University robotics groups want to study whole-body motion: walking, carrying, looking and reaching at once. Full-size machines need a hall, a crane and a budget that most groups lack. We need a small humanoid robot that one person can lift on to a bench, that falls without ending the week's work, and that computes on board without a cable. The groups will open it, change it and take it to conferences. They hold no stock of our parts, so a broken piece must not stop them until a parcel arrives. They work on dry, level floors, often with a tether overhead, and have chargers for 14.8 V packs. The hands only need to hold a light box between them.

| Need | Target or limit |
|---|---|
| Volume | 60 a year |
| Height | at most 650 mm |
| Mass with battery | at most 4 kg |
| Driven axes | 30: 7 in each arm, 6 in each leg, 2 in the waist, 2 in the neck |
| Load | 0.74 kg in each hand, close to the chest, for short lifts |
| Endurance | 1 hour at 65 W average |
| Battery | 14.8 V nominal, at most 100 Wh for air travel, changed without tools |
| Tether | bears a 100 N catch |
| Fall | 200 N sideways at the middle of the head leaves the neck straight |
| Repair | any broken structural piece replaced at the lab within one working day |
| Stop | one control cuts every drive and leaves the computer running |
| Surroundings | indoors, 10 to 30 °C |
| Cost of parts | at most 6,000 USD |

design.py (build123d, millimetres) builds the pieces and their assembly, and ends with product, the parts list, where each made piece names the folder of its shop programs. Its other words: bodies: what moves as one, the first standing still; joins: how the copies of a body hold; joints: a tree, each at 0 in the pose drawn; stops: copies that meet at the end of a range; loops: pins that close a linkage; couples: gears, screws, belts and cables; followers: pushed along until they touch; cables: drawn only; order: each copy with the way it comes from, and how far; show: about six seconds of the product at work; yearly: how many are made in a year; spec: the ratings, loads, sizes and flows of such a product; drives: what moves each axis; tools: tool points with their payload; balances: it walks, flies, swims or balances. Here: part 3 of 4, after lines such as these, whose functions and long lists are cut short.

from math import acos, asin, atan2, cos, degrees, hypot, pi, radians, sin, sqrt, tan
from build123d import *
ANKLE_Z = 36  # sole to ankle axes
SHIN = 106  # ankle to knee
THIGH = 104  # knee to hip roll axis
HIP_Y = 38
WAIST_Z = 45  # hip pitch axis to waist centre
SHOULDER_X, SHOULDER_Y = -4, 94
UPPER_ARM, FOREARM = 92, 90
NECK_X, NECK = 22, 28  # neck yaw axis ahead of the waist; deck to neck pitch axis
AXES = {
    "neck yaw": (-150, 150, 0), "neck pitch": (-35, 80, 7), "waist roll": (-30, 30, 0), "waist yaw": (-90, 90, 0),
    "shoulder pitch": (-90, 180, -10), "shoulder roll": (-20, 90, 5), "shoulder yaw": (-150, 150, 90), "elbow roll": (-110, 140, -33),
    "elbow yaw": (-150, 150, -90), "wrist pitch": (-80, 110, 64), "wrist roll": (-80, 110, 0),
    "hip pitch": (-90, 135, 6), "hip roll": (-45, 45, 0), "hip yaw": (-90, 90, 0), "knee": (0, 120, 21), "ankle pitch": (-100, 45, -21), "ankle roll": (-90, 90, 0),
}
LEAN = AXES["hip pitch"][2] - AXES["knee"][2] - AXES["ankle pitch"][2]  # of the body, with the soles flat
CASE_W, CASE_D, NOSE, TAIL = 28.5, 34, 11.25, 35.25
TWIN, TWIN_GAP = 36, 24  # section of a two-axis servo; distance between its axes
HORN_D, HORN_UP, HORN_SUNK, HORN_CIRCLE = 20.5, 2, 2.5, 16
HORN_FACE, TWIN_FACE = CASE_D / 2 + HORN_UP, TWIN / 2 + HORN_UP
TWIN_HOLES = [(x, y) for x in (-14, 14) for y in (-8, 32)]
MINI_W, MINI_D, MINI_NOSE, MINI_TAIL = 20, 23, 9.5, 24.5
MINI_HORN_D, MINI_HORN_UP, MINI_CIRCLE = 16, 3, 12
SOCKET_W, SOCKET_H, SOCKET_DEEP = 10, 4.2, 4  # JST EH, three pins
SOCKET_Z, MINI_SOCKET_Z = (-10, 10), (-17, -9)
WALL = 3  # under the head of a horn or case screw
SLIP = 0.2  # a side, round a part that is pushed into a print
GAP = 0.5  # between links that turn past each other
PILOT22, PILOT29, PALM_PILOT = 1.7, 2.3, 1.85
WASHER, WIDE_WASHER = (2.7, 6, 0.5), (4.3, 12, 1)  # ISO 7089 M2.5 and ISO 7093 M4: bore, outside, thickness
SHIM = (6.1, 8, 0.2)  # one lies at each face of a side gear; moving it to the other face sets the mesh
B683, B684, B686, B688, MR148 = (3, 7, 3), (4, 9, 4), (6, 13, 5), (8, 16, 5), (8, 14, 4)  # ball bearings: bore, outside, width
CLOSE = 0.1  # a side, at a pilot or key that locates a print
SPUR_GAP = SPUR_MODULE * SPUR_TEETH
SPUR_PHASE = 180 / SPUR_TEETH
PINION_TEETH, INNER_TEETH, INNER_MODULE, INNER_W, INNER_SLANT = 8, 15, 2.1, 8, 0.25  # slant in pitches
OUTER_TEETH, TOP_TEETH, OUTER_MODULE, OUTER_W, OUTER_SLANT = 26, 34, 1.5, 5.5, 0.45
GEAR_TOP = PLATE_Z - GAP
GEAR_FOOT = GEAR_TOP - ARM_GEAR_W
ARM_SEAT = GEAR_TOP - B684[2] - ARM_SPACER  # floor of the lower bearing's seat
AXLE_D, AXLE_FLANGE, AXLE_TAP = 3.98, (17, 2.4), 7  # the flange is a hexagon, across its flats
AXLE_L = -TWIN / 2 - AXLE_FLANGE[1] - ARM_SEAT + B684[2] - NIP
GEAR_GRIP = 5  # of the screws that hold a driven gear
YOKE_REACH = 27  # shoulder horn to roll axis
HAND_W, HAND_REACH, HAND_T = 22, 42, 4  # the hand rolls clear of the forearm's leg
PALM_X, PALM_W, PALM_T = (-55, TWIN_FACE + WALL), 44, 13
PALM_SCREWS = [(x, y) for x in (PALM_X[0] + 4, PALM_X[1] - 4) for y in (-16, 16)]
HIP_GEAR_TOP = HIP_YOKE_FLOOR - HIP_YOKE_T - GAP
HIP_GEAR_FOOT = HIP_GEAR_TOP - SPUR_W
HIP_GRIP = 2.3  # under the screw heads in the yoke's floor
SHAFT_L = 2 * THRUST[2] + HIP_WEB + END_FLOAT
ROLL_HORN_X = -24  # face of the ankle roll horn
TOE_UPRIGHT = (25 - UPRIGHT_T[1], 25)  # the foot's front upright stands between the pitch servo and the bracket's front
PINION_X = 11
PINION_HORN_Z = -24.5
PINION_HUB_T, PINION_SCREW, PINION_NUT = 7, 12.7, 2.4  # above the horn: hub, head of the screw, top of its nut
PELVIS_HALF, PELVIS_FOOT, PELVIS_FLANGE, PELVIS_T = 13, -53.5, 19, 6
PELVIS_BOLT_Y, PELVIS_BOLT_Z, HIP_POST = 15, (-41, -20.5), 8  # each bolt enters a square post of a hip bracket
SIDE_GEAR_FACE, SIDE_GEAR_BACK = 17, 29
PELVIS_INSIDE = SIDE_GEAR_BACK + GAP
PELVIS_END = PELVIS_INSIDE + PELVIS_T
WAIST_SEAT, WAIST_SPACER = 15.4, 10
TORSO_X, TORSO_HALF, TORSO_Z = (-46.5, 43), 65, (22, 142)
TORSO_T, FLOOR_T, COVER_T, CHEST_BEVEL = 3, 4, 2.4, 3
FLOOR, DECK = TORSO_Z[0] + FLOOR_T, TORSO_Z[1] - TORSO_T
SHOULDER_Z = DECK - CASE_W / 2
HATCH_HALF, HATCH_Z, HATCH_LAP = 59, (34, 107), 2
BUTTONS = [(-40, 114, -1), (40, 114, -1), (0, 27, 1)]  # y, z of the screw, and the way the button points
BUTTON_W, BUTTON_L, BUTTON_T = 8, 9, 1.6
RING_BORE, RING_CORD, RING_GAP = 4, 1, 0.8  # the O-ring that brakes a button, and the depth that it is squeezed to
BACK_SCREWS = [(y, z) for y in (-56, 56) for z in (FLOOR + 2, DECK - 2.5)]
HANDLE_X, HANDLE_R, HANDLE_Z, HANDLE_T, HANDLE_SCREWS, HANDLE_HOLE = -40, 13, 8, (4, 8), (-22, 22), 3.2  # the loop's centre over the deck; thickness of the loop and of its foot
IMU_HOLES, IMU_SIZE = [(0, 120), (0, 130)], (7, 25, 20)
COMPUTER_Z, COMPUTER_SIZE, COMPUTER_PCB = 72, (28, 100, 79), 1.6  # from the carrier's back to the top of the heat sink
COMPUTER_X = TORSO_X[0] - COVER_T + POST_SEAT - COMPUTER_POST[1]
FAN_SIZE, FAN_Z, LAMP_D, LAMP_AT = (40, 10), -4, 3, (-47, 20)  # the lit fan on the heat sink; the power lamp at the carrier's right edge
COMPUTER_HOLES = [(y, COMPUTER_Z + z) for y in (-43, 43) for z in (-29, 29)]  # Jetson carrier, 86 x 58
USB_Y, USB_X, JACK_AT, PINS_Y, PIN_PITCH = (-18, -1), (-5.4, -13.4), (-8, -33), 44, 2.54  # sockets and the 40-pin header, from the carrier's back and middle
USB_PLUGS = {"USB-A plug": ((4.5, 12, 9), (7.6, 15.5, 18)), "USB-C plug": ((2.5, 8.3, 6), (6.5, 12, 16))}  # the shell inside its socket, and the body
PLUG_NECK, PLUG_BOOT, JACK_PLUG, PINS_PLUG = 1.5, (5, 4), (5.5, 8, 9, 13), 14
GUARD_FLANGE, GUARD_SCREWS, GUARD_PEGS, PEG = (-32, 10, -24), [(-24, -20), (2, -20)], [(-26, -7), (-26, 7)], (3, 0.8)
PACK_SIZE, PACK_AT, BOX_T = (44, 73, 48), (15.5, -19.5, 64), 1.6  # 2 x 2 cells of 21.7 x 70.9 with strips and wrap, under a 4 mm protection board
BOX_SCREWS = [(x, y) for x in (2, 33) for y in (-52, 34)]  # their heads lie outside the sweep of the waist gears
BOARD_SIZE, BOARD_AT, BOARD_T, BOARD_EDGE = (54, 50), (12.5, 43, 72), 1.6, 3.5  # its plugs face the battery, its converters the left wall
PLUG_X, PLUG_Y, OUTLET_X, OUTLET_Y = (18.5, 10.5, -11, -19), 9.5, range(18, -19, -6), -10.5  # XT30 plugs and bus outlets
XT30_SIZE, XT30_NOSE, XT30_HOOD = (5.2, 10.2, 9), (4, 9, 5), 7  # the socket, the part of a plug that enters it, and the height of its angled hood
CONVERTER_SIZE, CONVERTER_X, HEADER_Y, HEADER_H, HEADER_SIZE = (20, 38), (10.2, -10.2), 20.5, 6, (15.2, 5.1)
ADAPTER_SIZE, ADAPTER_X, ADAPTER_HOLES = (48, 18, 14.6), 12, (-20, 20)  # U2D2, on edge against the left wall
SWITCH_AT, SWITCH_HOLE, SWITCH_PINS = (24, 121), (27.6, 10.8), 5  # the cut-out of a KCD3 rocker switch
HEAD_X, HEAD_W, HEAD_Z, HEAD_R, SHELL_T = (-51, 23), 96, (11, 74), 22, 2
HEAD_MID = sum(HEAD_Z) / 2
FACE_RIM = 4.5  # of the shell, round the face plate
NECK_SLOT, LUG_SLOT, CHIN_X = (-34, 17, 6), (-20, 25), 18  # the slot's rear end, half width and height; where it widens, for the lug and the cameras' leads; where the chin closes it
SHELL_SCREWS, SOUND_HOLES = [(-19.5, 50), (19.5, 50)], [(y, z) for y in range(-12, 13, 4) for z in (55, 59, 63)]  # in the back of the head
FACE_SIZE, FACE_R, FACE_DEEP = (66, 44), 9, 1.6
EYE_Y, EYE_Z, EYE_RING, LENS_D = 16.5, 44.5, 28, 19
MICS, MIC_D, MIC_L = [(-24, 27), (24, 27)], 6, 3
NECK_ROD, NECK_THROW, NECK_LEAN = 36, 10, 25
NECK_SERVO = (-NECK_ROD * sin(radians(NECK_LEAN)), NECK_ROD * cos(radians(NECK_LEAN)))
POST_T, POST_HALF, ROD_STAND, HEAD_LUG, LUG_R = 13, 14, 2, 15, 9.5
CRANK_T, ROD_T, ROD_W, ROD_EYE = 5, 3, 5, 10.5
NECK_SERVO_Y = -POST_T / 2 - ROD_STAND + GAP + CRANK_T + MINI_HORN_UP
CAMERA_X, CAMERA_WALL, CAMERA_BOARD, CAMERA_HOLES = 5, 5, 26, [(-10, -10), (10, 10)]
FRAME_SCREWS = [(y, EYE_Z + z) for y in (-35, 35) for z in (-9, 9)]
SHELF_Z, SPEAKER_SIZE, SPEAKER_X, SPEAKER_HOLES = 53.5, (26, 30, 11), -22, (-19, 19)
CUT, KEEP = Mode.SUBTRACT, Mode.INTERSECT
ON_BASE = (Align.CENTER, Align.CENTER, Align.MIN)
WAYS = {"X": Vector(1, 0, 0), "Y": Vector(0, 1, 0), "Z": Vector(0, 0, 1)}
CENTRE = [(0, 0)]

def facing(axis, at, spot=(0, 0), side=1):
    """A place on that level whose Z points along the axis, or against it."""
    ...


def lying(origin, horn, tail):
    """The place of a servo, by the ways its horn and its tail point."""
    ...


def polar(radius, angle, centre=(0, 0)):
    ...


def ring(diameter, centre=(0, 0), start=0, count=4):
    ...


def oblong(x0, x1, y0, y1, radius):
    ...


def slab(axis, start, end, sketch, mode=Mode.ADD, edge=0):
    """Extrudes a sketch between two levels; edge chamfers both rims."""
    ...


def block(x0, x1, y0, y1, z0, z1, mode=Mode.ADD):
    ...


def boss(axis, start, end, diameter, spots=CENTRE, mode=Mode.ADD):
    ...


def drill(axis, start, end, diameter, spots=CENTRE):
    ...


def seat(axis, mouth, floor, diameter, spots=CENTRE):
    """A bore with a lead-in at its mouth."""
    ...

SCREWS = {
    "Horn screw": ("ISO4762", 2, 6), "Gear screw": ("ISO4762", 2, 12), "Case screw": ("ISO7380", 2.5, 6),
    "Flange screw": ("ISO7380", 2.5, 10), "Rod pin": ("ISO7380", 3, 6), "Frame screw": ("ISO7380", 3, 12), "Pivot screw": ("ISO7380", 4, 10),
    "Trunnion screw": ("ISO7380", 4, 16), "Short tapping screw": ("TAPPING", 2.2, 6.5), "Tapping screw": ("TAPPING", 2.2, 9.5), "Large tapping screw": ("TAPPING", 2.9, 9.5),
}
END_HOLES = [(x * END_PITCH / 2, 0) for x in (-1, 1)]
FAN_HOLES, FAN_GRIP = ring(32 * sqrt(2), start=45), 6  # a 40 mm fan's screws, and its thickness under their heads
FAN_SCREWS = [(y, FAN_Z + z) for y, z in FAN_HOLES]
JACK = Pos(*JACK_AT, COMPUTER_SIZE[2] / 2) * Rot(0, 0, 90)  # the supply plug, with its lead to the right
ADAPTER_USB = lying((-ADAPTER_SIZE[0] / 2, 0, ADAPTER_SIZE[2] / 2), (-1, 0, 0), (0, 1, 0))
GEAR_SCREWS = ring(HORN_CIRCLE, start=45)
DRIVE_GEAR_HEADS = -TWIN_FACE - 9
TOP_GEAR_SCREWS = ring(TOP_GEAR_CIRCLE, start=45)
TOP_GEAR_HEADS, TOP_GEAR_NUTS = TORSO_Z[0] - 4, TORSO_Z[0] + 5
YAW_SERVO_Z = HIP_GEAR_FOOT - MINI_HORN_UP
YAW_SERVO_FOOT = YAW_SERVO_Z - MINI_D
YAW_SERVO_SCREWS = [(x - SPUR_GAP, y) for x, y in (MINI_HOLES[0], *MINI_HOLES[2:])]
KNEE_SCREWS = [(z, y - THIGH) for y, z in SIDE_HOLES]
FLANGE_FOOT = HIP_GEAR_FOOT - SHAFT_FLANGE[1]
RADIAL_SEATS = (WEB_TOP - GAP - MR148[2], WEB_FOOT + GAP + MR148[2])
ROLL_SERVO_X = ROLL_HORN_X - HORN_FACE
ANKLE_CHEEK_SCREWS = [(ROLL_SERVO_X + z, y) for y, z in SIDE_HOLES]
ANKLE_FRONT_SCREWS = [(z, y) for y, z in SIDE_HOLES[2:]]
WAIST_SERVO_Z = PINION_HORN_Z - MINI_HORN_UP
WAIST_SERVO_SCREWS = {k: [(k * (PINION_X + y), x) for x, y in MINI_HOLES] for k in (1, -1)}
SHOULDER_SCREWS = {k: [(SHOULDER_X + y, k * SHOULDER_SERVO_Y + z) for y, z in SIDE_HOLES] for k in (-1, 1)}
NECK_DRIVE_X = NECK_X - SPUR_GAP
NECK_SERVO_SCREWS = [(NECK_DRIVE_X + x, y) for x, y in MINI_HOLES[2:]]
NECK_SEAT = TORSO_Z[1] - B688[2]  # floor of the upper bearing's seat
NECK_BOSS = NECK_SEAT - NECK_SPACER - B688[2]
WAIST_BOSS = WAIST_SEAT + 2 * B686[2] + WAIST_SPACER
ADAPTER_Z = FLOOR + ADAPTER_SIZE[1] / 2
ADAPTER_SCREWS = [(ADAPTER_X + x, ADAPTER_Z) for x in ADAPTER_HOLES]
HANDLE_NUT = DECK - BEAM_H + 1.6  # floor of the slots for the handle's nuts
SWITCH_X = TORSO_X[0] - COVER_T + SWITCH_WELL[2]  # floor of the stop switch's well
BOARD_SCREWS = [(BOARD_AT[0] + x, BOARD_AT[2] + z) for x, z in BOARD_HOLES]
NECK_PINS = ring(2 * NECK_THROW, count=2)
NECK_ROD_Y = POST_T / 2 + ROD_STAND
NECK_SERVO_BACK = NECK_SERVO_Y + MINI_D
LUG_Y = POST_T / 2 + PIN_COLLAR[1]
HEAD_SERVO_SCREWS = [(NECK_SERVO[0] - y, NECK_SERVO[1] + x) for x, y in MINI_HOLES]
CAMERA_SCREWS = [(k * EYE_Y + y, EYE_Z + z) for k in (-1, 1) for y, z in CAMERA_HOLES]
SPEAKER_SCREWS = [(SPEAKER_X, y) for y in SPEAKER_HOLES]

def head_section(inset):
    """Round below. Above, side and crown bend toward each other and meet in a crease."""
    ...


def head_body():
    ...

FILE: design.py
def make_face_plate():
    """The recessed face with its two eyes. It is screwed to the frame, and its chin closes the shell's neck slot."""
    front, floor, inside = HEAD_X[1], HEAD_X[1] - FACE_DEEP, HEAD_X[1] - FACE_DEEP - SHELL_T
    eyes = [(-EYE_Y, EYE_Z), (EYE_Y, EYE_Z)]
    with BuildPart() as chin:
        add(head_body())
        block(CHIN_X, front, SLIP - LUG_SLOT[1], LUG_SLOT[1] - SLIP, HEAD_Z[0], HEAD_Z[0] + FACE_RIM + 1, KEEP)
    with BuildPart() as plate:
        slab("X", inside, front, head_section(FACE_RIM + SLIP))
        add(chin.part)
        boss("X", CAMERA_X, inside + GAP, 6, FRAME_SCREWS)
        drill("X", CAMERA_X, CAMERA_X + 7, PILOT22, FRAME_SCREWS)
        boss("X", inside + GAP, inside - MIC_L, MIC_D + 3, MICS)
        seat("X", inside - MIC_L, inside, MIC_D + SLIP, MICS)
        drill("X", inside, front, 2, MICS)
        slab("X", front, floor, oblong(-FACE_SIZE[0] / 2, FACE_SIZE[0] / 2, HEAD_MID - FACE_SIZE[1] / 2, HEAD_MID + FACE_SIZE[1] / 2, FACE_R), CUT)
        drill("X", inside, front, LENS_D, eyes)
        with Locations(*[facing("X", floor, eye, -1) for eye in eyes]):
            Cone(EYE_RING / 2, LENS_D / 2, 1, align=ON_BASE, mode=CUT)
    return plate.part


# ======== Links, joints, and where each copy goes

PLACES, BODIES, JOINTS, JOINS, STOPS, COUPLES, FOLLOWERS, LOOPS, DRIVES, TOOLS = {}, {}, [], [], [], [], [], [], [], []
SERVOS = {
    "XC330": (1.0, 0.76, 372), "XC430": (1.9, 1.32, 401), "XM430": (3.0, 1.61, 435), "2XL430": (1.5, 0.94, 344), "2XC430": (1.8, 1.09, 390),
}


class Link:
    """A body of the robot, seen from one of its frames."""

    def __init__(self, name, frame):
        self.name, self.frame = name, frame
        BODIES.setdefault(name, [])

    def at(self, location):
        return Link(self.name, self.frame * location)

    def point(self, *xyz):
        return [round(v, 4) for v in (self.frame * Pos(*xyz)).position]

    def way(self, *xyz):
        return [round(v, 6) for v in (self.frame * Pos(*xyz)).position - self.frame.position]

    def hinge(self, name, at, axis, angle=0):
        """The link that turns on this one. A driven axis has its range and angle from AXES."""
        joint = {"name": name, "type": "hinge", "on": self.name, "moves": name, "at": self.point(*at), "axis": self.way(*axis)}
        if limits := AXES.get(name.removeprefix("left ").removeprefix("right ")):
            low, high, angle = limits
            joint["range"] = [low - angle, high - angle]
        JOINTS.append(joint)
        return Link(name, self.frame * Pos(*at) * Location((0, 0, 0), axis, angle))

    def pull_out(self, name, at, axis, reach, after):
        """What sits in this link, and is pulled out by hand once the joints "after" have moved."""
        JOINTS.append({"name": name, "type": "slide", "on": self.name, "moves": name, "at": self.point(*at), "axis": self.way(*axis), "range": list(reach), "comes_out": True, "after": after})
        return Link(name, self.frame)

    def put(self, piece, location=Location(), body=None):
        PLACES.setdefault(piece, []).append(self.frame * location)
        copy = f"{piece}-{len(PLACES[piece])}"
        BODIES[(body or self).name].append(copy)
        return copy

    def step(self, copies, way, travel):
        return {"put": copies if isinstance(copies, list) else [copies], "from": self.way(*way), "travel": travel}

    def path(self, copy, *moves):
        return {"put": copy if isinstance(copy, list) else [copy], "path": [self.way(*move) for move in moves]}

    def add(self, piece, axis, at, side=1, spots=CENTRE, travel=12):
        """Copies that stand on a level, and come from the side to which their Z points."""
        return self.step([self.put(piece, facing(axis, at, spot, side)) for spot in spots], WAYS[axis] * side, travel)

    def screws(self, piece, axis, at, side, spots=CENTRE):
        return self.add(piece, axis, at, side, spots, SCREWS[piece][2] + 6)

    def inserts(self, host, axis, at, side, spots=CENTRE, piece="Insert"):
        step = self.add(piece, axis, at, side, spots)
        JOINS.extend([copy, host, "press"] for copy in step["put"])  # knurled inserts, melted in with a hot iron
        return step

    def bearing(self, kind, host, inner, axis, floor, side, spot=(0, 0)):
        """A ball bearing pressed into a piece of this link; its inner ring turns with the other link."""
        place = facing(axis, floor, spot, side)
        rings = [self.put(f"Bearing {kind} outer ring", place), self.put(f"Bearing {kind} inner ring", place, inner)]
        JOINS.append([rings[0], host, "press"])
        return self.step(rings, WAYS[axis] * side, 12)

    def plugs(self, case, count=2, mini=False):
        """Bus plugs in the tail of the servo that lies in this frame."""
        tail, levels = (MINI_TAIL, MINI_SOCKET_Z) if mini else (TAIL, SOCKET_Z)
        step = self.step([self.put("Bus plug", lying((0, tail - SOCKET_DEEP, z), (0, 1, 0), (0, 0, 1))) for z in levels[::-1][:count]], (0, 1, 0), SOCKET_DEEP + 2)
        JOINS.extend([plug, case, "press"] for plug in step["put"])  # they hold by their friction latch, and pull out by hand
        return step

    def plug(self, piece, host, places, *moves):
        """Plugs that hold in their sockets by friction."""
        step = self.path([self.put(piece, place) for place in places], *moves)
        JOINS.extend([plug, host, "press"] for plug in step["put"])
        return step

    def horn_screws(self, axis, face, centre=(0, 0), sides=(-1, 1)):
        return [self.screws("Horn screw", axis, side * (face + WALL), side, ring(HORN_CIRCLE, centre)) for side in sides]


def first(*copies):
    return {"put": list(copies)}


def group(name, *steps):
    return {"group": name, "steps": list(steps)}


# A drive is listed at its servo's torque times its gearing. With the servo stalled, the roots of the printed teeth bear (Lewis, one tooth carrying, at mid face):
# waist pinion 153 N / (8 x 1.63 x 0.33) = 36 MPa, top gear 105 N / (5.5 x 1.37 x 0.4) = 35, arm pair 150 N / (8 x 1.2 x 0.36) = 43, hip and neck pair 83 N / (5 x 1.2 x 0.36) = 38,
# against 45 to 60 MPa for PLA along its layers. A full sideways lean with the rated load puts 13 MPa on the pinion.
def drive(link, servo, case, output, ratio=1, motors=1, **more):
    peak, rated, speed = SERVOS[servo]
    DRIVES.append({"joint": link.name, "by": [case, output], "rated": round(rated * ratio * motors, 2), "peak": round(peak * ratio * motors, 2), "speed": round(speed / ratio), "brake": False, **more})


def couple(follower, driver, ratio, *between):
    COUPLES.append({"follows": follower.name, "drive": driver.name, "ratio": ratio, "between": list(between)})


def gear_plate(servo, name):
    """A gear plate with its axle, screwed under a twin servo."""
    plate = servo.put("Gear plate")
    axle = servo.step(servo.put("Arm axle", facing("Z", -TWIN / 2 - AXLE_FLANGE[1], side=-1)), (0, 0, 1), AXLE_L + 5)
    return [group(name, first(plate), axle), servo.step("@" + name, (0, 0, -1), 15), servo.screws("Case screw", "Z", -TWIN / 2 - WALL, -1, TWIN_HOLES)]

def arm_servo(servo, direct, geared, turn, ratio, driven, piece="Arm servo", kind="2XL430", last=False):
    """A twin servo: one output turns the link "direct"; the other, by a spur pair, the link "geared", which stands at "turn" to the case."""
    gear = servo.hinge(geared.name + " gear", (0, TWIN_GAP, 0), (0, 0, 1), SPUR_PHASE - turn)
    case, horn, second = servo.put(piece), direct.put(piece + " output", facing("X", 0)), gear.put("Wrist servo output", Rot(180, 0, 0)) if last else gear.put(piece + " output")
    wheel = gear.put("Drive gear")
    drive(direct if last else servo, kind, case, horn)
    drive(geared, kind, case, second)
    couple(gear, geared, ratio, wheel, driven)
    return [first(case, horn, second), servo.plugs(case, 1 if last else 2), *gear_plate(servo, geared.name + " plate"), gear.step(wheel, (0, 0, -1), 15),
            gear.screws("Gear screw", "Z", DRIVE_GEAR_HEADS, -1, ring(HORN_CIRCLE))]


def geared_hub(link, servo, host):
    """A link's driven gear and its two bearings on a servo's axle. Gives the gear, the steps that fit it, and those that close the joint once the axle is in."""
    gear = link.put("Driven gear")
    build = [link.step(gear, (0, 0, 1), 10), link.screws("Tapping screw", "Z", GEAR_FOOT - GEAR_GRIP, -1, GEAR_SCREWS), link.bearing("684", gear, servo, "Z", GEAR_TOP - B684[2], 1)]
    spacer = link.put("Arm spacer", Pos(0, 0, ARM_SEAT), servo)
    washer, screw = [link.put(part, facing("Z", ARM_SEAT - B684[2] - under, side=-1), servo) for part, under in (("Washer", 0), ("Case screw", WASHER[2]))]
    close = [link.step(spacer, (0, 0, -1), 20), link.bearing("684", host, servo, "Z", ARM_SEAT, -1), link.step(washer, (0, 0, -1), 12), link.step(screw, (0, 0, -1), 12)]
    return gear, build, close


def arm(torso, side, k):
    """Gives the steps that fit the shoulder servo into the torso, and those that build the arm and hang it on."""
    mount = torso.at(Pos(SHOULDER_X, k * SHOULDER_Y, SHOULDER_Z) * Rot(0, 0, 90 - 90 * k))
    yoke = mount.hinge(f"{side} shoulder pitch", (0, 0, 0), (0, -k, 0))
    shoulder = yoke.hinge(f"{side} shoulder roll", (0, 0, 0), (1, 0, 0))
    upper = shoulder.hinge(f"{side} shoulder yaw", (0, 0, 0), (0, 0, k))
    elbow = upper.hinge(f"{side} elbow roll", (0, 0, -UPPER_ARM), (1, 0, 0))
    fore = elbow.hinge(f"{side} elbow yaw", (0, 0, 0), (0, 0, k))
    wrist = fore.hinge(f"{side} wrist pitch", (0, 0, -FOREARM), (0, -k, 0))
    hand = wrist.hinge(f"{side} wrist roll", (0, 0, 0), (1, 0, 0)).at(Rot(0, 0, 90 - 90 * k))

    servo_at = lying((0, -YOKE_REACH - HORN_FACE, 0), (0, 1, 0), (k, 0, 0))
    case, horn = mount.put("XC430", servo_at), yoke.put("XC430 output", servo_at)
    drive(yoke, "XC430", case, horn)
    into_torso = [group(f"{side} shoulder servo", first(case, horn), mount.at(servo_at).plugs(case)), mount.step(f"@{side} shoulder servo", (0, 1, 0), 45), torso.screws("Case screw", "Z", TORSO_Z[1], 1, SHOULDER_SCREWS[k])]

    upper_arm, forearm, across = upper.put("Upper arm"), fore.put("Forearm"), lying((0, 0, 0), (0, 1, 0), (0, 0, 1))
    pivot, wrist_servo = fore.at(Pos(0, 0, -FOREARM) * across), wrist.at(across)
    upper_gear, upper_build, upper_close = geared_hub(upper, shoulder, upper_arm)
    fore_gear, fore_build, fore_close = geared_hub(fore, elbow, forearm)
    fixed, wrist_build, wrist_close = geared_hub(pivot, wrist, forearm)

    palm = hand.at(Pos(0, 0, -HAND_REACH - HAND_T))
    backing, pad = palm.put("Palm"), palm.put("Palm pad", Pos(sum(PALM_X) / 2, 0, -PALM_T))
    JOINS.append([pad, backing, "glue"])
    TOOLS.append({"on": pad, "at": palm.point(0, 0, -PALM_T), "payload_kg": 0.74})  # half of the 1.48 kg that both arms hold at the chest; no arm holds it at full stretch
    hand_steps = group(f"{side} hand", first(hand.put("Hand")), palm.step(backing, (0, 0, -1), 10), hand.screws("Tapping screw", "Z", -HAND_REACH, 1, PALM_SCREWS), palm.step(pad, (0, 0, -1), 10))
    wrist_steps = group(f"{side} wrist", *arm_servo(wrist_servo, hand, wrist, k * AXES["wrist pitch"][2], -k, fixed, last=True),
                        hand_steps, hand.step(f"@{side} hand", (0, 0, -1), 30), *hand.horn_screws("X", TWIN_FACE))
    elbow_steps = group(f"{side} elbow", *arm_servo(elbow, upper.at(Pos(0, 0, -UPPER_ARM)), fore, k * AXES["elbow yaw"][2], -k, fore_gear),
                        group(fore.name, first(forearm), *fore_build, *wrist_build), fore.step("@" + fore.name, (0, 0, -1), 20), *fore_close,
                        wrist_steps, pivot.step(f"@{side} wrist", (0, 0, 1), 60), *wrist_close)
    arm_steps = group(f"{side} arm", *arm_servo(shoulder, yoke, upper, k * AXES["shoulder yaw"][2], -k, upper_gear, "Shoulder servo", "2XC430"),
                      group(upper.name, first(upper_arm), *upper_build), upper.step("@" + upper.name, (0, 0, -1), 20), *upper_close,
                      elbow_steps, upper.step(f"@{side} elbow", (0, 0, -1), 50), *upper.horn_screws("X", TWIN_FACE, (0, -UPPER_ARM)))
    onto_torso = [yoke.step(yoke.put("Shoulder yoke"), (0, 1, 0), 15), yoke.horn_screws("Y", -YOKE_REACH, sides=(1,))[0], arm_steps, yoke.step(f"@{side} arm", (0, 1, 0), 60),
                  *yoke.horn_screws("X", TWIN_FACE)]
    LINKS[side + " arm"] = (mount.at(servo_at), shoulder, elbow, fore, wrist_servo)
    return into_torso, onto_torso


def neck_rods(neck, crank_, nod):
    """Two rods, each from a pin on the post to a pin on the crank."""
    steps = []
    for i, (x, z) in enumerate(NECK_PINS, 1):
        link = neck.hinge(f"neck rod {i}", (x, -NECK_ROD_Y, z), (0, 1, 0), nod).at(Rot(0, -NECK_LEAN, 0) * Location(Plane((0, 0, 0), x_dir=(0, 0, 1), z_dir=(0, -1, 0))))
        bar = link.put("Neck rod")
        LOOPS.append({"between": [link.name, crank_.name], "at": link.point(NECK_ROD, 0, 0), "axis": neck.way(0, 1, 0)})
        steps += [group(link.name, first(bar), link.bearing("683", bar, neck, "Z", 0, 1), link.bearing("683", bar, crank_, "Z", 0, 1, (NECK_ROD, 0))), neck.step("@" + link.name, (-1, 0, 0), 60),
                  *[end.screws("Rod pin", "Y", -NECK_ROD_Y - ROD_T, -1, [(x, z)]) for end in (neck, crank_)]]
    return steps


def leg(pelvis, side, k):
    """Gives the steps that build a leg and join it to the pelvis."""
    mount = pelvis.at(Pos(0, k * HIP_Y, -WAIST_Z))
    hip = mount.hinge(f"{side} hip pitch", (0, 0, 0), (0, -1, 0))
    yoke = hip.hinge(f"{side} hip roll", (0, 0, -TWIN_GAP), (k, 0, 0))
    thigh = yoke.hinge(f"{side} hip yaw", (0, 0, 0), (0, 0, k))
    shin = thigh.hinge(f"{side} knee", (0, 0, -THIGH), (0, 1, 0))
    ankle = shin.hinge(f"{side} ankle pitch", (0, 0, -SHIN), (0, 1, 0))
    foot = ankle.hinge(f"{side} ankle roll", (0, 0, 0), (k, 0, 0))
    yaw_gear = thigh.hinge(f"{side} hip yaw gear", (-SPUR_GAP, 0, HIP_GEAR_FOOT), (0, 0, 1), SPUR_PHASE)
    Side, across = side.capitalize(), lambda spots: [(x, k * y) for x, y in spots]

    roll_at, pitch_at = lying((ROLL_SERVO_X, 0, 0), (1, 0, 0), (0, 0, 1)), lying((0, 0, 0), (0, k, 0), (0, 0, 1))
    sole, roll = foot.put("Foot"), [ankle.put("XC430", roll_at), foot.put("XC430 output", roll_at)]
    pitch = [ankle.put("XM430", pitch_at), shin.put("XM430 output", Pos(0, 0, -SHIN) * pitch_at)]
    drive(foot, "XC430", *roll)
    drive(ankle, "XM430", *pitch)
    saddle, pivot = ankle.put("Ankle bracket"), TOE_UPRIGHT[1] + GAP
    ankle_steps = group(f"{side} ankle", first(saddle), ankle.bearing("684", saddle, foot, "X", pivot + B684[2], -1),
                        ankle.step(pitch, (0, 0, -1), 50), ankle.at(pitch_at).plugs(pitch[0]),
                        ankle.screws("Case screw", "X", CASE_W / 2 + WALL, 1, ANKLE_FRONT_SCREWS), ankle.screws("Case screw", "Z", TAIL + WALL, 1, END_HOLES))
    lower_steps = group(f"{side} lower leg", first(sole), foot.inserts(sole, "X", pivot, 1, piece="Pivot insert"), foot.step(roll, (-1, 0, 0), 20), ankle.at(roll_at).plugs(roll[0], 1), foot.horn_screws("X", ROLL_HORN_X, sides=(1,))[0],
                        ankle_steps, ankle.step(f"@{side} ankle", (0, 0, 1), 55),
                        *[ankle.screws("Case screw", "Y", y * (CASE_W / 2 + WALL), y, ANKLE_CHEEK_SCREWS) for y in (-1, 1)],
                        foot.screws("Pivot screw", "X", pivot + B684[2], 1), shin.step(shin.put("Shin"), (0, 0, 1), 60), *shin.horn_screws("Y", HORN_FACE, (0, -SHIN)))

    frame, sun = thigh.put(f"{Side} thigh"), yoke.put("Hip gear", Pos(0, 0, HIP_GEAR_FOOT))
    yaw_at = lying((-SPUR_GAP, 0, YAW_SERVO_Z), (0, 0, 1), (0, k, 0))
    yaw = [thigh.put("XC330", yaw_at), yaw_gear.put("XC330 output", Pos(0, 0, -MINI_HORN_UP))]
    planet = yaw_gear.put("Servo gear")
    drive(thigh, "XC330", *yaw)
    couple(yaw_gear, thigh, k, planet, sun)
    shaft_end = FLANGE_FOOT - SHAFT_L
    thrust = [[yoke.put("Thrust shaft washer", place), yoke.put("Thrust housing washer", place, thigh)] for place in (facing("Z", FLANGE_FOOT, side=-1), facing("Z", shaft_end))]
    knee_at = Pos(0, 0, -THIGH) * pitch_at
    knee = [thigh.put("XM430", knee_at), shin.put("XM430 output", pitch_at)]
    drive(shin, "XM430", *knee)
    yoke_steps = group(f"{side} yoke", first(yoke.put("Hip shaft", facing("Z", FLANGE_FOOT, side=-1))), yoke.step(sun, (0, 0, 1), 12), yoke.step(yoke.put("Hip yoke"), (0, 0, 1), 10),
                       yoke.screws("Flange screw", "Z", HIP_GEAR_TOP + HIP_GRIP, 1, GEAR_SCREWS))
    hip_at = lying((0, 0, -TWIN_GAP), (0, k, 0), (0, 0, 1))
    twin = [hip.put("Hip servo", hip_at), mount.put("Hip servo output", facing("Y", 0)), yoke.put("Hip servo output", facing("X", 0))]
    drive(hip, "2XC430", twin[0], twin[1])
    drive(yoke, "2XC430", twin[0], twin[2])
    bracket = mount.put(f"{Side} hip bracket")
    bracket_steps = group(f"{side} hip bracket", first(bracket),
                          *[pelvis.inserts(bracket, "X", end * (PELVIS_INSIDE - CLOSE), end, [(k * PELVIS_BOLT_Y, z) for z in PELVIS_BOLT_Z], "Hip insert") for end in (-1, 1)])
    steps = group(
        f"{side} leg", first(frame), *[thigh.bearing("MR148", frame, yoke, "Z", floor, way) for floor, way in zip(RADIAL_SEATS, (1, -1))],
        thigh.step(yaw, (0, 0, 1), 30), thigh.at(yaw_at).plugs(yaw[0], mini=True), thigh.screws("Horn screw", "Z", YAW_SERVO_FOOT - WALL, -1, across(YAW_SERVO_SCREWS)),
        yaw_gear.step(planet, (0, 0, 1), 10), yaw_gear.screws("Horn screw", "Z", WALL, 1, ring(MINI_CIRCLE)),
        thigh.step(thrust[0], (0, 0, 1), 10), yoke_steps, yoke.step(f"@{side} yoke", (0, 0, 1), 35), thigh.step(thrust[1], (0, 0, -1), 60),
        yoke.add("Wide washer", "Z", shaft_end, -1, travel=55), yoke.add("Pivot screw", "Z", shaft_end - WIDE_WASHER[2], -1, travel=65),
        group(f"{side} knee servo", first(*knee), thigh.at(knee_at).plugs(knee[0])), thigh.step(f"@{side} knee servo", (0, 0, -1), 50),
        thigh.screws("Case screw", "X", -CASE_W / 2 - WALL, -1, KNEE_SCREWS), thigh.screws("Case screw", "X", CASE_W / 2 + WALL, 1, KNEE_SCREWS[2:]),
        lower_steps, shin.step(f"@{side} lower leg", (0, 0, -1), 45), *shin.horn_screws("Y", HORN_FACE),
        yoke.step(twin, (0, 0, 1), 30), hip.at(hip_at).plugs(twin[0]), *yoke.horn_screws("X", TWIN_FACE), bracket_steps, mount.step(f"@{side} hip bracket", (0, 0, 1), 30), *mount.horn_screws("Y", TWIN_FACE))
    LINKS[side + " leg"] = (hip.at(hip_at), thigh.at(yaw_at), thigh.at(knee_at), ankle.at(pitch_at), ankle.at(roll_at), thigh, shin, ankle)
    return [steps, mount.step(f"@{side} leg", (0, k, 0), 50), *[pelvis.screws("Frame screw", "X", end * PELVIS_END, end, [(k * PELVIS_BOLT_Y, z) for z in PELVIS_BOLT_Z]) for end in (-1, 1)]]


def waist(pelvis):
    """Gives the cross, the torso, the top gear, and the steps that build the pelvis with its differential."""
    cross = pelvis.hinge("waist roll", (0, 0, 0), (1, 0, 0))
    torso = cross.hinge("waist yaw", (0, 0, 0), (0, 0, 1))
    saddle, carrier, post, top = pelvis.put("Pelvis"), cross.put("Waist cross"), cross.put("Waist post", Pos(0, 0, WAIST_SEAT)), torso.put("Top gear")
    axle = cross.put("Waist axle", facing("X", 0))
    JOINS.extend([[post, carrier, "press"], [axle, carrier, "press"]])
    steps, gears, closing = [first(saddle)], [first(carrier), cross.step(post, (0, 0, 1), 25), cross.step(axle, (1, 0, 0), 50)], []
    reduction, spread = INNER_TEETH / PINION_TEETH, TOP_TEETH / OUTER_TEETH
    for name, k, axis, other in (("front", 1, cross, torso), ("rear", -1, torso, cross)):
        end = Rot(0, 0, 90 - 90 * k)
        pinion = pelvis.at(end).hinge(f"{name} waist pinion", (PINION_X, 0, 0), (0, 0, 1))
        side = cross.at(end).hinge(f"{name} side gear", (0, 0, 0), (1, 0, 0))
        servo_at = end * lying((PINION_X, 0, WAIST_SERVO_Z), (0, 0, 1), (1, 0, 0))
        servo = [pelvis.put("XC330", servo_at), pinion.put("XC330 output", Pos(0, 0, WAIST_SERVO_Z))]
        small, wheel = pinion.put("Waist pinion", Rot(180, 0, 0)), side.put("Side gear", Rot(0, 90, 0))
        drive(axis, "XC330", *servo, reduction * (1 if k > 0 else spread), 2, **{"with": other.name})
        couple(side, torso, -spread, wheel, top)
        FOLLOWERS.append({"joint": pinion.name, "between": [small, wheel], "pushed": True})
        steps += [pelvis.step(servo, (k, 0, 0), 40), pelvis.at(servo_at).plugs(servo[0], 1 if k > 0 else 2, mini=True),
                  pelvis.screws("Horn screw", "Z", PELVIS_FOOT, -1, WAIST_SERVO_SCREWS[k]),
                  group(f"{name} hub", first(pinion.put("Pinion hub", Pos(0, 0, PINION_HORN_Z))), pinion.add("Nut M2", "Z", PINION_HORN_Z + PINION_NUT, -1)),
                  pinion.step(f"@{name} hub", (0, 0, 1), 12), pinion.screws("Horn screw", "Z", PINION_HORN_Z + WALL, 1, ring(MINI_CIRCLE)),
                  pinion.step(small, (0, 0, 1), 20), pinion.screws("Gear screw", "Z", PINION_HORN_Z + PINION_SCREW, 1)]
        gears += [group(side.name, first(wheel), side.bearing("686", wheel, cross, "X", SIDE_GEAR_FACE + B686[2], -1), side.bearing("686", wheel, cross, "X", SIDE_GEAR_BACK - B686[2], 1)),
                  cross.add("Shim", "X", k * (SIDE_GEAR_FACE - SHIM[2]), k, travel=15), side.step("@" + side.name, (1, 0, 0), 15), cross.add("Shim", "X", k * SIDE_GEAR_BACK, k)]
        floor = k * (PELVIS_END - B686[2])
        closing += [group(f"{name} trunnion", first(cross.put("Waist trunnion", facing("X", floor, side=k))), pelvis.bearing("686", saddle, cross, "X", floor, k)),
                    pelvis.step(f"@{name} trunnion", (k, 0, 0), 12), cross.screws("Trunnion screw", "X", k * PELVIS_END, k)]
        LINKS[name + " waist"] = pelvis.at(servo_at)
    steps += [group("waist gears", *gears), pelvis.step("@waist gears", (0, 0, 1), 40), *closing]
    return cross, torso, top, steps


def head(torso, frame):
    """Gives the steps that mount the neck post, those that fit its servo, and those that build the head on it."""
    neck = torso.hinge("neck yaw", (NECK_X, 0, TORSO_Z[1] + NECK), (0, 0, 1))
    skull = neck.hinge("neck pitch", (0, 0, 0), (0, 1, 0))
    nod = AXES["neck pitch"][2]
    gear = torso.hinge("neck yaw gear", (NECK_DRIVE_X, 0, TORSO_Z[1]), (0, 0, 1), SPUR_PHASE)
    crank_ = skull.hinge("neck crank", (NECK_SERVO[0], 0, NECK_SERVO[1]), (0, 1, 0), -nod)
    post, axis = neck.put("Neck post"), (NECK_X, 0)
    on_deck = neck.at(Pos(0, 0, -TORSO_Z[1] - NECK))
    axle, pin = neck.put("Neck axle", Pos(0, 0, -NECK) * Rot(0, 180, 0)), neck.put("Neck pin", facing("Y", LUG_Y))
    JOINS.extend([[axle, post, "press"], [pin, axle, "press"]])
    post_steps = [torso.bearing("688", frame, neck, "Z", NECK_SEAT, 1, axis),
                  group("neck post", first(post), neck.inserts(post, "Y", -NECK_ROD_Y, -1, NECK_PINS), neck.step(axle, (0, 0, -1), 40), neck.step(pin, (0, 1, 0), 18)),
                  neck.step("@neck post", (0, 0, 1), 30), on_deck.add("Neck spacer", "Z", NECK_SEAT, -1, travel=25), torso.bearing("688", frame, neck, "Z", NECK_BOSS + B688[2], -1, axis),
                  on_deck.add("Wide washer", "Z", NECK_BOSS, -1), on_deck.screws("Pivot screw", "Z", NECK_BOSS - WIDE_WASHER[2], -1)]
    yaw_at = lying((NECK_DRIVE_X, 0, DECK), (0, 0, 1), (0, 1, 0))
    yaw, wheel = [torso.put("XC330", yaw_at), gear.put("XC330 output", Pos(0, 0, -MINI_HORN_UP))], gear.put("Servo gear")
    drive(neck, "XC330", *yaw)
    couple(gear, neck, -1, wheel, post)
    servo_steps = [torso.path(yaw, (0, 0, -12), (-70, 0, 0)), torso.at(yaw_at).plugs(yaw[0], mini=True), torso.screws("Horn screw", "Z", TORSO_Z[1], 1, NECK_SERVO_SCREWS), torso.path(wheel, (-10, 0, 0), (0, 0, 40)),
                   gear.screws("Horn screw", "Z", WALL, 1, ring(MINI_CIRCLE)),
                   torso.path(torso.put("Gear cover"), (0, 0, PEG[1] + CLOSE), (-85, 0, 0)), torso.screws("Tapping screw", "Z", TORSO_Z[1] + WALL, 1, GUARD_SCREWS)]

    inner, face, disc = skull.put("Head frame"), skull.put("Face plate"), crank_.put("Neck crank", facing("Y", NECK_SERVO_Y - MINI_HORN_UP, side=-1))
    pitch_at = lying((NECK_SERVO[0], NECK_SERVO_Y, NECK_SERVO[1]), (0, -1, 0), (-1, 0, 0))
    pitch = [skull.put("XC330", pitch_at), crank_.put("XC330 output", facing("Y", NECK_SERVO_Y, side=-1) * Rot(0, 0, 45))]
    drive(skull, "XC330", *pitch)
    mics = skull.add("Microphone", "X", HEAD_X[1] - FACE_DEEP - SHELL_T, -1, MICS)
    JOINS.extend([mic, face, "glue"] for mic in mics["put"])
    head_steps = [
        group("head frame", first(inner), skull.bearing("686", inner, neck, "Y", LUG_Y + B686[2], -1), skull.step(pitch, (0, -1, 0), 60), skull.at(pitch_at).plugs(pitch[0], 1, mini=True),
              skull.screws("Horn screw", "Y", NECK_SERVO_BACK + WALL, 1, HEAD_SERVO_SCREWS),
              crank_.step(disc, (0, -1, 0), 45), crank_.screws("Horn screw", "Y", NECK_SERVO_Y - MINI_HORN_UP - WALL, -1, ring(MINI_CIRCLE, start=45)), crank_.inserts(disc, "Y", -NECK_ROD_Y, -1, NECK_PINS),
              skull.step([skull.put("Camera", Pos(CAMERA_X, k * EYE_Y, EYE_Z)) for k in (-1, 1)], (1, 0, 0), 15), skull.screws("Short tapping screw", "X", CAMERA_X + BOARD_T, 1, CAMERA_SCREWS),
              skull.add("Speaker", "Z", SHELF_Z, 1, [(SPEAKER_X, 0)]), skull.screws("Short tapping screw", "Z", SHELF_Z + 2, 1, SPEAKER_SCREWS)),
        skull.step("@head frame", (0, 1, 0), 20), neck.add("Head spacer", "Y", LUG_Y + B686[2]), skull.bearing("686", inner, neck, "Y", LUG_Y + HEAD_LUG - B686[2], 1),
        neck.screws("Pivot screw", "Y", LUG_Y + HEAD_LUG, 1),
        *neck_rods(neck, crank_, nod),
        group("face", first(face), mics), skull.step("@face", (1, 0, 0), 50), skull.screws("Tapping screw", "X", CAMERA_X - CAMERA_WALL, -1, FRAME_SCREWS),
        skull.step(skull.put("Head shell"), (-1, 0, 0), 80), skull.screws("Tapping screw", "X", HEAD_X[0], -1, SHELL_SCREWS)]
    LINKS["head"] = (torso.at(yaw_at), neck, skull, skull.at(pitch_at))
    return post_steps, servo_steps, head_steps


def electronics(torso):
    """Gives the steps that fill the torso, and those that close it."""
    board = torso.at(Location(Plane(BOARD_AT, x_dir=(1, 0, 0), z_dir=(0, -1, 0))))
    pcb, converters = board.put("Power board"), board.add("Converter", "Z", 0, 1, [(x, HEADER_Y) for x in CONVERTER_X])["put"]
    inlet, feed = [Pos(x, PLUG_Y, BOARD_T) for x in (PLUG_X[0], PLUG_X[3])]
    sockets = [board.put("XT30 socket", place) for place in (inlet, feed)]
    JOINS.extend([part, pcb, "solder"] for part in converters + sockets)
    chest = TORSO_X[1] - TORSO_T
    top, pivots = TORSO_X[1] + COVER_T + BUTTON_T, [button[:2] for button in BUTTONS]
    bushes, brakes = torso.add("Button bush", "X", TORSO_X[1], 1, pivots), torso.add("O-ring", "X", top - RING_GAP / 2, 1, pivots)
    buttons, unlatched = [], {}
    for number, ((y, z, way), brake) in enumerate(zip(BUTTONS, brakes["put"]), 1):
        button = torso.hinge(f"turn button {number}", (TORSO_X[1], y, z), (1, 0, 0))
        buttons.append(button.put("Turn button", facing("X", 0) * Rot(0, 0, 90 - 90 * way)))
        JOINTS[-1]["holds_by"], unlatched[button.name] = [brake, buttons[-1]], 90
    cover = torso.pull_out("chest cover", (TORSO_X[1], 0, sum(HATCH_Z) / 2), (1, 0, 0), (0, 70), unlatched)
    pack = torso.pull_out("battery", PACK_AT, (1, 0, 0), (-2 * SLIP, 55), {**unlatched, cover.name: 70})
    STOPS.extend([{"joint": cover.name, "at": 0, "between": ["Chest cover-1", "Torso frame-1"]}, {"joint": pack.name, "at": -2 * SLIP, "between": ["Battery-1", "Battery box-1"]}])
    on_wall, on_back = torso.at(lying((ADAPTER_X, TORSO_HALF - TORSO_T, ADAPTER_Z), (0, -1, 0), (0, 0, 1))), torso.at(Pos(COMPUTER_X, 0, COMPUTER_Z))
    adapter, computer, mouth = on_wall.put("Bus adapter"), on_back.put("Computer"), COMPUTER_SIZE[2] / 2
    unit = [computer, on_back.put("Computer fan", facing("X", -COMPUTER_SIZE[0], (0, FAN_Z), -1)), on_back.put("Computer lamp", facing("X", -COMPUTER_PCB, LAMP_AT, -1))]
    JOINS.append([unit[2], computer, "solder"])
    LINKS["electronics"] = (on_wall, on_back, board)
    fill = [torso.path(torso.put("Inertial sensor", Pos(chest, 0, (IMU_HOLES[0][1] + IMU_HOLES[1][1]) / 2)), (0, 0, -40), (30, 0, 0)), torso.screws("Case screw", "X", TORSO_X[1], 1, IMU_HOLES),
            torso.path(adapter, (0, -5, 0), (0, 0, 12), (70, 0, 0)), torso.screws("Horn screw", "Y", TORSO_HALF, 1, ADAPTER_SCREWS),
            on_wall.plug("Bus plug", adapter, [lying((0, ADAPTER_SIZE[1] / 2 - SOCKET_DEEP, ADAPTER_SIZE[2] / 2), (0, 1, 0), (0, 0, 1))], (0, 12, 0), (60, 0, 0)),
            group("battery box", first(torso.put("Battery box")),
                  group("board", first(pcb), board.step(converters, (0, 0, -1), 15), board.step(sockets, (0, 0, 1), 15), board.plug("XT30 plug", sockets[1], [feed], (0, 0, 10))),
                  torso.step("@board", (0, 1, 0), 20), torso.screws("Tapping screw", "Y", BOARD_AT[1], 1, BOARD_SCREWS)),
            torso.path("@battery box", (0, 0, 9), (75, 0, 0)), torso.screws("Large tapping screw", "Z", TORSO_Z[0], -1, BOX_SCREWS), torso.step(pack.put("Battery", Pos(*PACK_AT)), (1, 0, 0), 60),
            board.plug("XT30 plug", sockets[0], [inlet], (0, 0, XT30_NOSE[2] + GAP), (30, 0, 0)),
            on_wall.plug("USB-C plug", adapter, [ADAPTER_USB], (-6.3, 0, 0), (0, 10, 0), (-45, 0, 0)),
            torso.step([torso.put("Nut M3", Pos(HANDLE_X, y, HANDLE_NUT + SLIP)) for y in HANDLE_SCREWS], (-1, 0, 0), 10),
            torso.step(torso.put("Handle", Pos(HANDLE_X, 0, TORSO_Z[1])), (0, 0, 1), 15), torso.screws("Frame screw", "Z", TORSO_Z[1] + WALL, 1, [(HANDLE_X, y) for y in HANDLE_SCREWS])]
    back, rear = torso.put("Back cover"), TORSO_X[0] - COVER_T
    switch = torso.add("Stop switch", "X", SWITCH_X, -1, [SWITCH_AT], 30)
    JOINS.append([switch["put"][0], back, "snap"])
    close = [group("back", first(back), switch, torso.step(unit, (-1, 0, 0), 15), torso.screws("Case screw", "X", TORSO_X[0], 1, COMPUTER_HOLES),
                   on_back.screws("Frame screw", "X", -COMPUTER_SIZE[0] - FAN_GRIP, -1, FAN_SCREWS)),
             torso.step("@back", (-1, 0, 0), 30), torso.screws("Large tapping screw", "X", rear, -1, BACK_SCREWS),
             on_back.plug("Power plug", computer, [JACK], (0, 0, 35)),
             on_back.plug("USB-A plug", computer, [Pos(x, y, mouth) for y in USB_Y for x in USB_X], (0, 0, 35)),
             on_back.plug("Header plug", computer, [Pos(-COMPUTER_PCB - PIN_PITCH, PINS_Y, 8 * PIN_PITCH)], (-30, 0, 0)), torso.step(cover.put("Chest cover"), (1, 0, 0), 12),
             bushes, torso.step(buttons, (1, 0, 0), 10), brakes, torso.add("Washer", "X", top, 1, pivots), torso.screws("Tapping screw", "X", top + WASHER[2], 1, pivots)]
    return fill, close


LINKS = {}
KNEE_AT = polar(SHIN, 90 + AXES["ankle pitch"][2], (0, ANKLE_Z))
HIP_AT = polar(THIGH + TWIN_GAP, 90 + AXES["ankle pitch"][2] + AXES["knee"][2], KNEE_AT)
PELVIS = Link("pelvis", Pos(HIP_AT[0], 0, HIP_AT[1]) * Rot(0, LEAN, 0) * Pos(0, 0, WAIST_Z))
CROSS, TORSO, TOP_GEAR, WAIST_STEPS = waist(PELVIS)
FRAME = TORSO.put("Torso frame")
POST_STEPS, NECK_STEPS, HEAD_STEPS = head(TORSO, FRAME)
FILL_STEPS, CLOSE_STEPS = electronics(TORSO)
ARMS = [arm(TORSO, "left", 1), arm(TORSO, "right", -1)]
ORDER = [
    *WAIST_STEPS,
    group("torso", first(FRAME), *POST_STEPS, TORSO.step(TOP_GEAR, (0, 0, -1), 12), TORSO.add("Nut M3", "Z", TOP_GEAR_NUTS, 1, TOP_GEAR_SCREWS),
          TORSO.screws("Frame screw", "Z", TOP_GEAR_HEADS, -1, TOP_GEAR_SCREWS), TORSO.bearing("686", FRAME, CROSS, "Z", WAIST_SEAT + B686[2], -1)),
    TORSO.step("@torso", (0, 0, 1), 25), CROSS.add("Waist spacer", "Z", WAIST_SEAT + B686[2], travel=20), TORSO.bearing("686", FRAME, CROSS, "Z", WAIST_BOSS - B686[2], 1),
    CROSS.screws("Pivot screw", "Z", WAIST_BOSS, 1),
    *NECK_STEPS, *ARMS[0][0], *ARMS[1][0], *FILL_STEPS, *HEAD_STEPS, *leg(PELVIS, "left", 1), *leg(PELVIS, "right", -1),
    *ARMS[0][1], *ARMS[1][1], *CLOSE_STEPS,
]


# ======== Cables
# Supply rails
#   VBAT   12 to 16.8 V, 25 A: battery, with its protection board -> XT30 inlet J1 -> 25 A blade fuse F1. From it: 2 A fuse F2 -> outlet J4 -> computer (15 W); J2 and J3 are spare; J13 takes a voltmeter.
#   VSW    12 to 16.8 V, 24 A: VBAT -> terminal J5 -> 25 A stop switch -> both converters. The stop switch thus cuts every drive, and leaves the computer on. Servos wake with their torque off.
#   12 V A 15 A, 22 A peak, first converter: outlets J6 (right leg), J7 (right arm), J8 (waist), J9 (bus adapter).
#   12 V B 15 A, 22 A peak, second converter: outlets J10 (left leg), J11 (left arm), J12 (neck).
#   5 V    2 A, the computer's four USB sockets: bus adapter, two cameras with their microphones, speaker. 3.3 V, pins 1 to 8 of its header: inertial sensor, on I2C.
# A leg takes 5.7 A at rated torque and 9.6 A stalled, an arm 6.2 and 9.8 A; a rail 13.2 and 21 A. The pack's 370 W do not stall both rails at once. Walking takes about 4 A in all.
# A limb's outlet has a slow 7 A fuse, which holds the rated current, rides through a stall of seconds, and opens on a pinched lead. Waist, neck and adapter have self-resetting ones of 3 A.
# The servos' own JST EH plugs are rated 3 A without a break. A limb exceeds that only in bursts: at the fifth of stall that its servos hold for minutes it takes 2 A, and their overload trip ends a stall.
# A converter loses 1.4 W at the 2 A of walking and 2.5 W at 4 A. Its heat sink, in the air that rises from the back's vents to those of the left wall, then warms by about 25 and 40 K; it stands 5.4 from that wall, and the board shields the pack.
# Each servo holds its own driver and encoder and has no brake. One three-wire lead (ground, 12 V, data) reaches it, and the next leaves its second socket:
#   leg: hip pitch and roll -> hip yaw -> knee -> ankle pitch -> ankle roll; waist: rear -> front servo; neck: yaw -> pitch;
#   arm: shoulder pitch -> shoulder roll and yaw -> elbow roll and yaw -> wrist pitch and roll.
CABLES = []
FLAT, BUNDLE, HEAVY, USB = 1.4, 2.2, 3, 3.2  # a flat bus lead; a tied one, or a thin USB lead; 1.5 mm2 silicone wire; a USB or supply lead
OUTLET_H, BEND = 8, 10  # an outlet with its plug in; the radius of a heavy lead


def make_cable_tie():
    with BuildPart() as tie:
        boss("Z", -1.25, 1.25, BUNDLE + 2)
        slab("X", BUNDLE / 2 + 0.3, BUNDLE / 2 + 3.8, oblong(-2.1, 2.1, -2.2, 2.2, 0.6))
        drill("Z", -2, 2, BUNDLE)
    return tie.part


def via(link, *points):
    return [(link.name, Vector(link.point(*point))) for point in points]


def socket(servo, which, mini=False):
    """From the plug in a servo's tail, straight out."""
    tail, levels = (MINI_TAIL, MINI_SOCKET_Z) if mini else (TAIL, SOCKET_Z)
    return via(servo, (0, tail, levels[which]), (0, tail + 1, levels[which]))


def outlet(number):
    """From the power board, out through a bus outlet."""
    return via(LINKS["electronics"][2], *[(OUTLET_X[number], OUTLET_Y, BOARD_T + out) for out in (0, OUTLET_H)])


def hood(number, aside=0):
    """Upward out of the hood of an XT30 plug."""
    return via(LINKS["electronics"][2], *[(PLUG_X[number], PLUG_Y + XT30_SIZE[1] / 2 + out, BOARD_T + XT30_SIZE[2] + XT30_HOOD / 2 + aside) for out in (0, 2)])


def terminal(side):
    """From the power board, upward out of the stop terminal."""
    return via(LINKS["electronics"][2], *[(side * PIN_PITCH, *polar(BEND, 180 - turn, (PLUG_Y + BEND, BOARD_T))) for turn in (0, 10, 45, 80)])


def usb_lead(link, name="USB-A plug"):
    """Out of the boot of the plug that lies in this frame."""
    boot = PLUG_NECK + USB_PLUGS[name][1][2] + PLUG_BOOT[1]
    return via(link, (0, 0, boot), (0, 0, boot + 1))


def port(stack, row):
    return usb_lead(LINKS["electronics"][1].at(Pos(USB_X[row], USB_Y[stack], COMPUTER_SIZE[2] / 2)))

def cable(diameter, start, way, end, finish="black rubber", tied=None):
    """A lead along these points; a cable tie gathers its cores at the point "tied" of its way."""
    points = [*start, *way, *end[::-1]]
    runs = [b[1] - a[1] for a, b in zip(points, points[1:])]
    ways = [runs[0], *(a / a.length ** 2 + b / b.length ** 2 for a, b in zip(runs, runs[1:])), runs[-1]]
    CABLES.append({"d": diameter, "finish": finish, "through": [[body, list(point), [round(v, 4) for v in way.normalized()]] for (body, point), way in zip(points, ways)]})
    if tied is not None:
        (body, point), along = way[tied], ways[len(start) + tied].normalized()
        knot = Link(body, Location(Plane(point, x_dir=along.cross(WAYS["X"]).cross(along) * -1, z_dir=along)))
        ORDER.append(knot.step(knot.put("Cable tie"), (1, 0, 0), 10))


def leg_cables(side, k, feed):
    hip, yaw, knee, pitch, roll, thigh, shin, ankle = LINKS[side + " leg"]
    inner, outer = 0, 1
    cable(FLAT, feed[:2], feed[2:] + via(TORSO, (-19, 30 * k, 24), (-31, 29 * k, 12), (-52, 28 * k, 6)) + via(PELVIS, (-64, 28 * k, -12), (-48, 28 * k, -27), (-22, 28 * k, -26), (-7, 28 * k, -26)), socket(hip, inner))
    cable(FLAT, socket(hip, outer), via(PELVIS, (-7, 48 * k, -26), (-26, 50 * k, -29), (-46, 59 * k, -50)) + via(thigh, (-50, 34 * k, -14), (-34, 39 * k, -32), (-26, 33 * k, -42)), socket(yaw, 1, True))
    cable(FLAT, socket(yaw, 0, True), via(thigh, (-28, 33 * k, -52), (-40, 32 * k, -58), (-48, 20 * k, -66), (-36, 10 * k, -66), (-16, 10 * k, -63.5), (-5, 10 * k, -62.6)), socket(knee, outer))
    cable(BUNDLE, via(knee, *[(0, TAIL + out, SOCKET_Z[inner]) for out in (0, 0.1)]), via(thigh, (-2.2, -9.4 * k, -63.8), (-7.5, -7.5 * k, -61.8), (-15, -6 * k, -62.2), (-35, -5 * k, -66), (-43, -5 * k, -67.5), (-58, -8 * k, -70), (-84, -12 * k, -84))
          + via(shin, (-77, 4 * k, -37), (-60, 10 * k, -57)) + via(ankle, (-12, -9.5 * k, 57), (-1.2, -10 * k, 45)), socket(pitch, inner), tied=4)
    cable(FLAT, socket(pitch, outer), via(ankle, (-1, 10 * k, 42), (-8, 9.5 * k, 44.6), (-18, 9 * k, 43.6), (-30, 9 * k, 41), (-45, 9.5 * k, 41.5), (-58, 10 * k, 41.5), (-66, 11 * k, 30), (-64, 13 * k, 8), (-67, 9 * k, -9), (-73, k, -8),
                                             (-69, -7 * k, 8), (-67, -9 * k, 30), (-58, -7 * k, 43), (-43, -3 * k, 45), (-34.6, 0, 42)), socket(roll, 1))


def arm_cables(side, k, feed):
    pitch, shoulder, elbow, fore, wrist = LINKS[side + " arm"]
    cable(FLAT, feed[:2], feed[2:] + via(TORSO, (37, 31 * k, 110), (38, 34 * k, 118)), socket(pitch, 0))
    cable(FLAT, socket(pitch, 1), via(TORSO, (37.4, 58 * k, 119), (34, 58 * k, 110), (20, 57 * k, 108.5), (-10, 56 * k, 108), (-22, 53 * k, 116), (-23, 52 * k, 140), (-32, 56 * k, 149), (-52, 66 * k, 143), (-56, 82 * k, 126), (-46, 102 * k, 128))
          + via(shoulder, (-30 * k, 26, 9), (-17 * k, 39, 10), (-6 * k, 42, 10)), socket(shoulder, 1))
    cable(FLAT, socket(shoulder, 0), via(shoulder, (-3 * k, 41, -10), (-18 * k, 40, -10), (-31 * k, 18, -7), (-35 * k, -14, -16), (-36 * k, -21, -42), (-42 * k, -10, -60)) + via(elbow, (0, 46, 18), (0, 42, 11.5)), socket(elbow, 1))
    cable(BUNDLE, socket(elbow, 0), via(elbow, (0, 47, -14)) + via(fore, (-64 * k, -4, -32), (-84 * k, -14, -48), (-91 * k, -15, -62), (-86 * k, -5, -76), (-70 * k, 9, -81))
          + via(wrist, (10 * k, 51, 16), (3 * k, 44.5, 13)), socket(wrist, 1), tied=6)
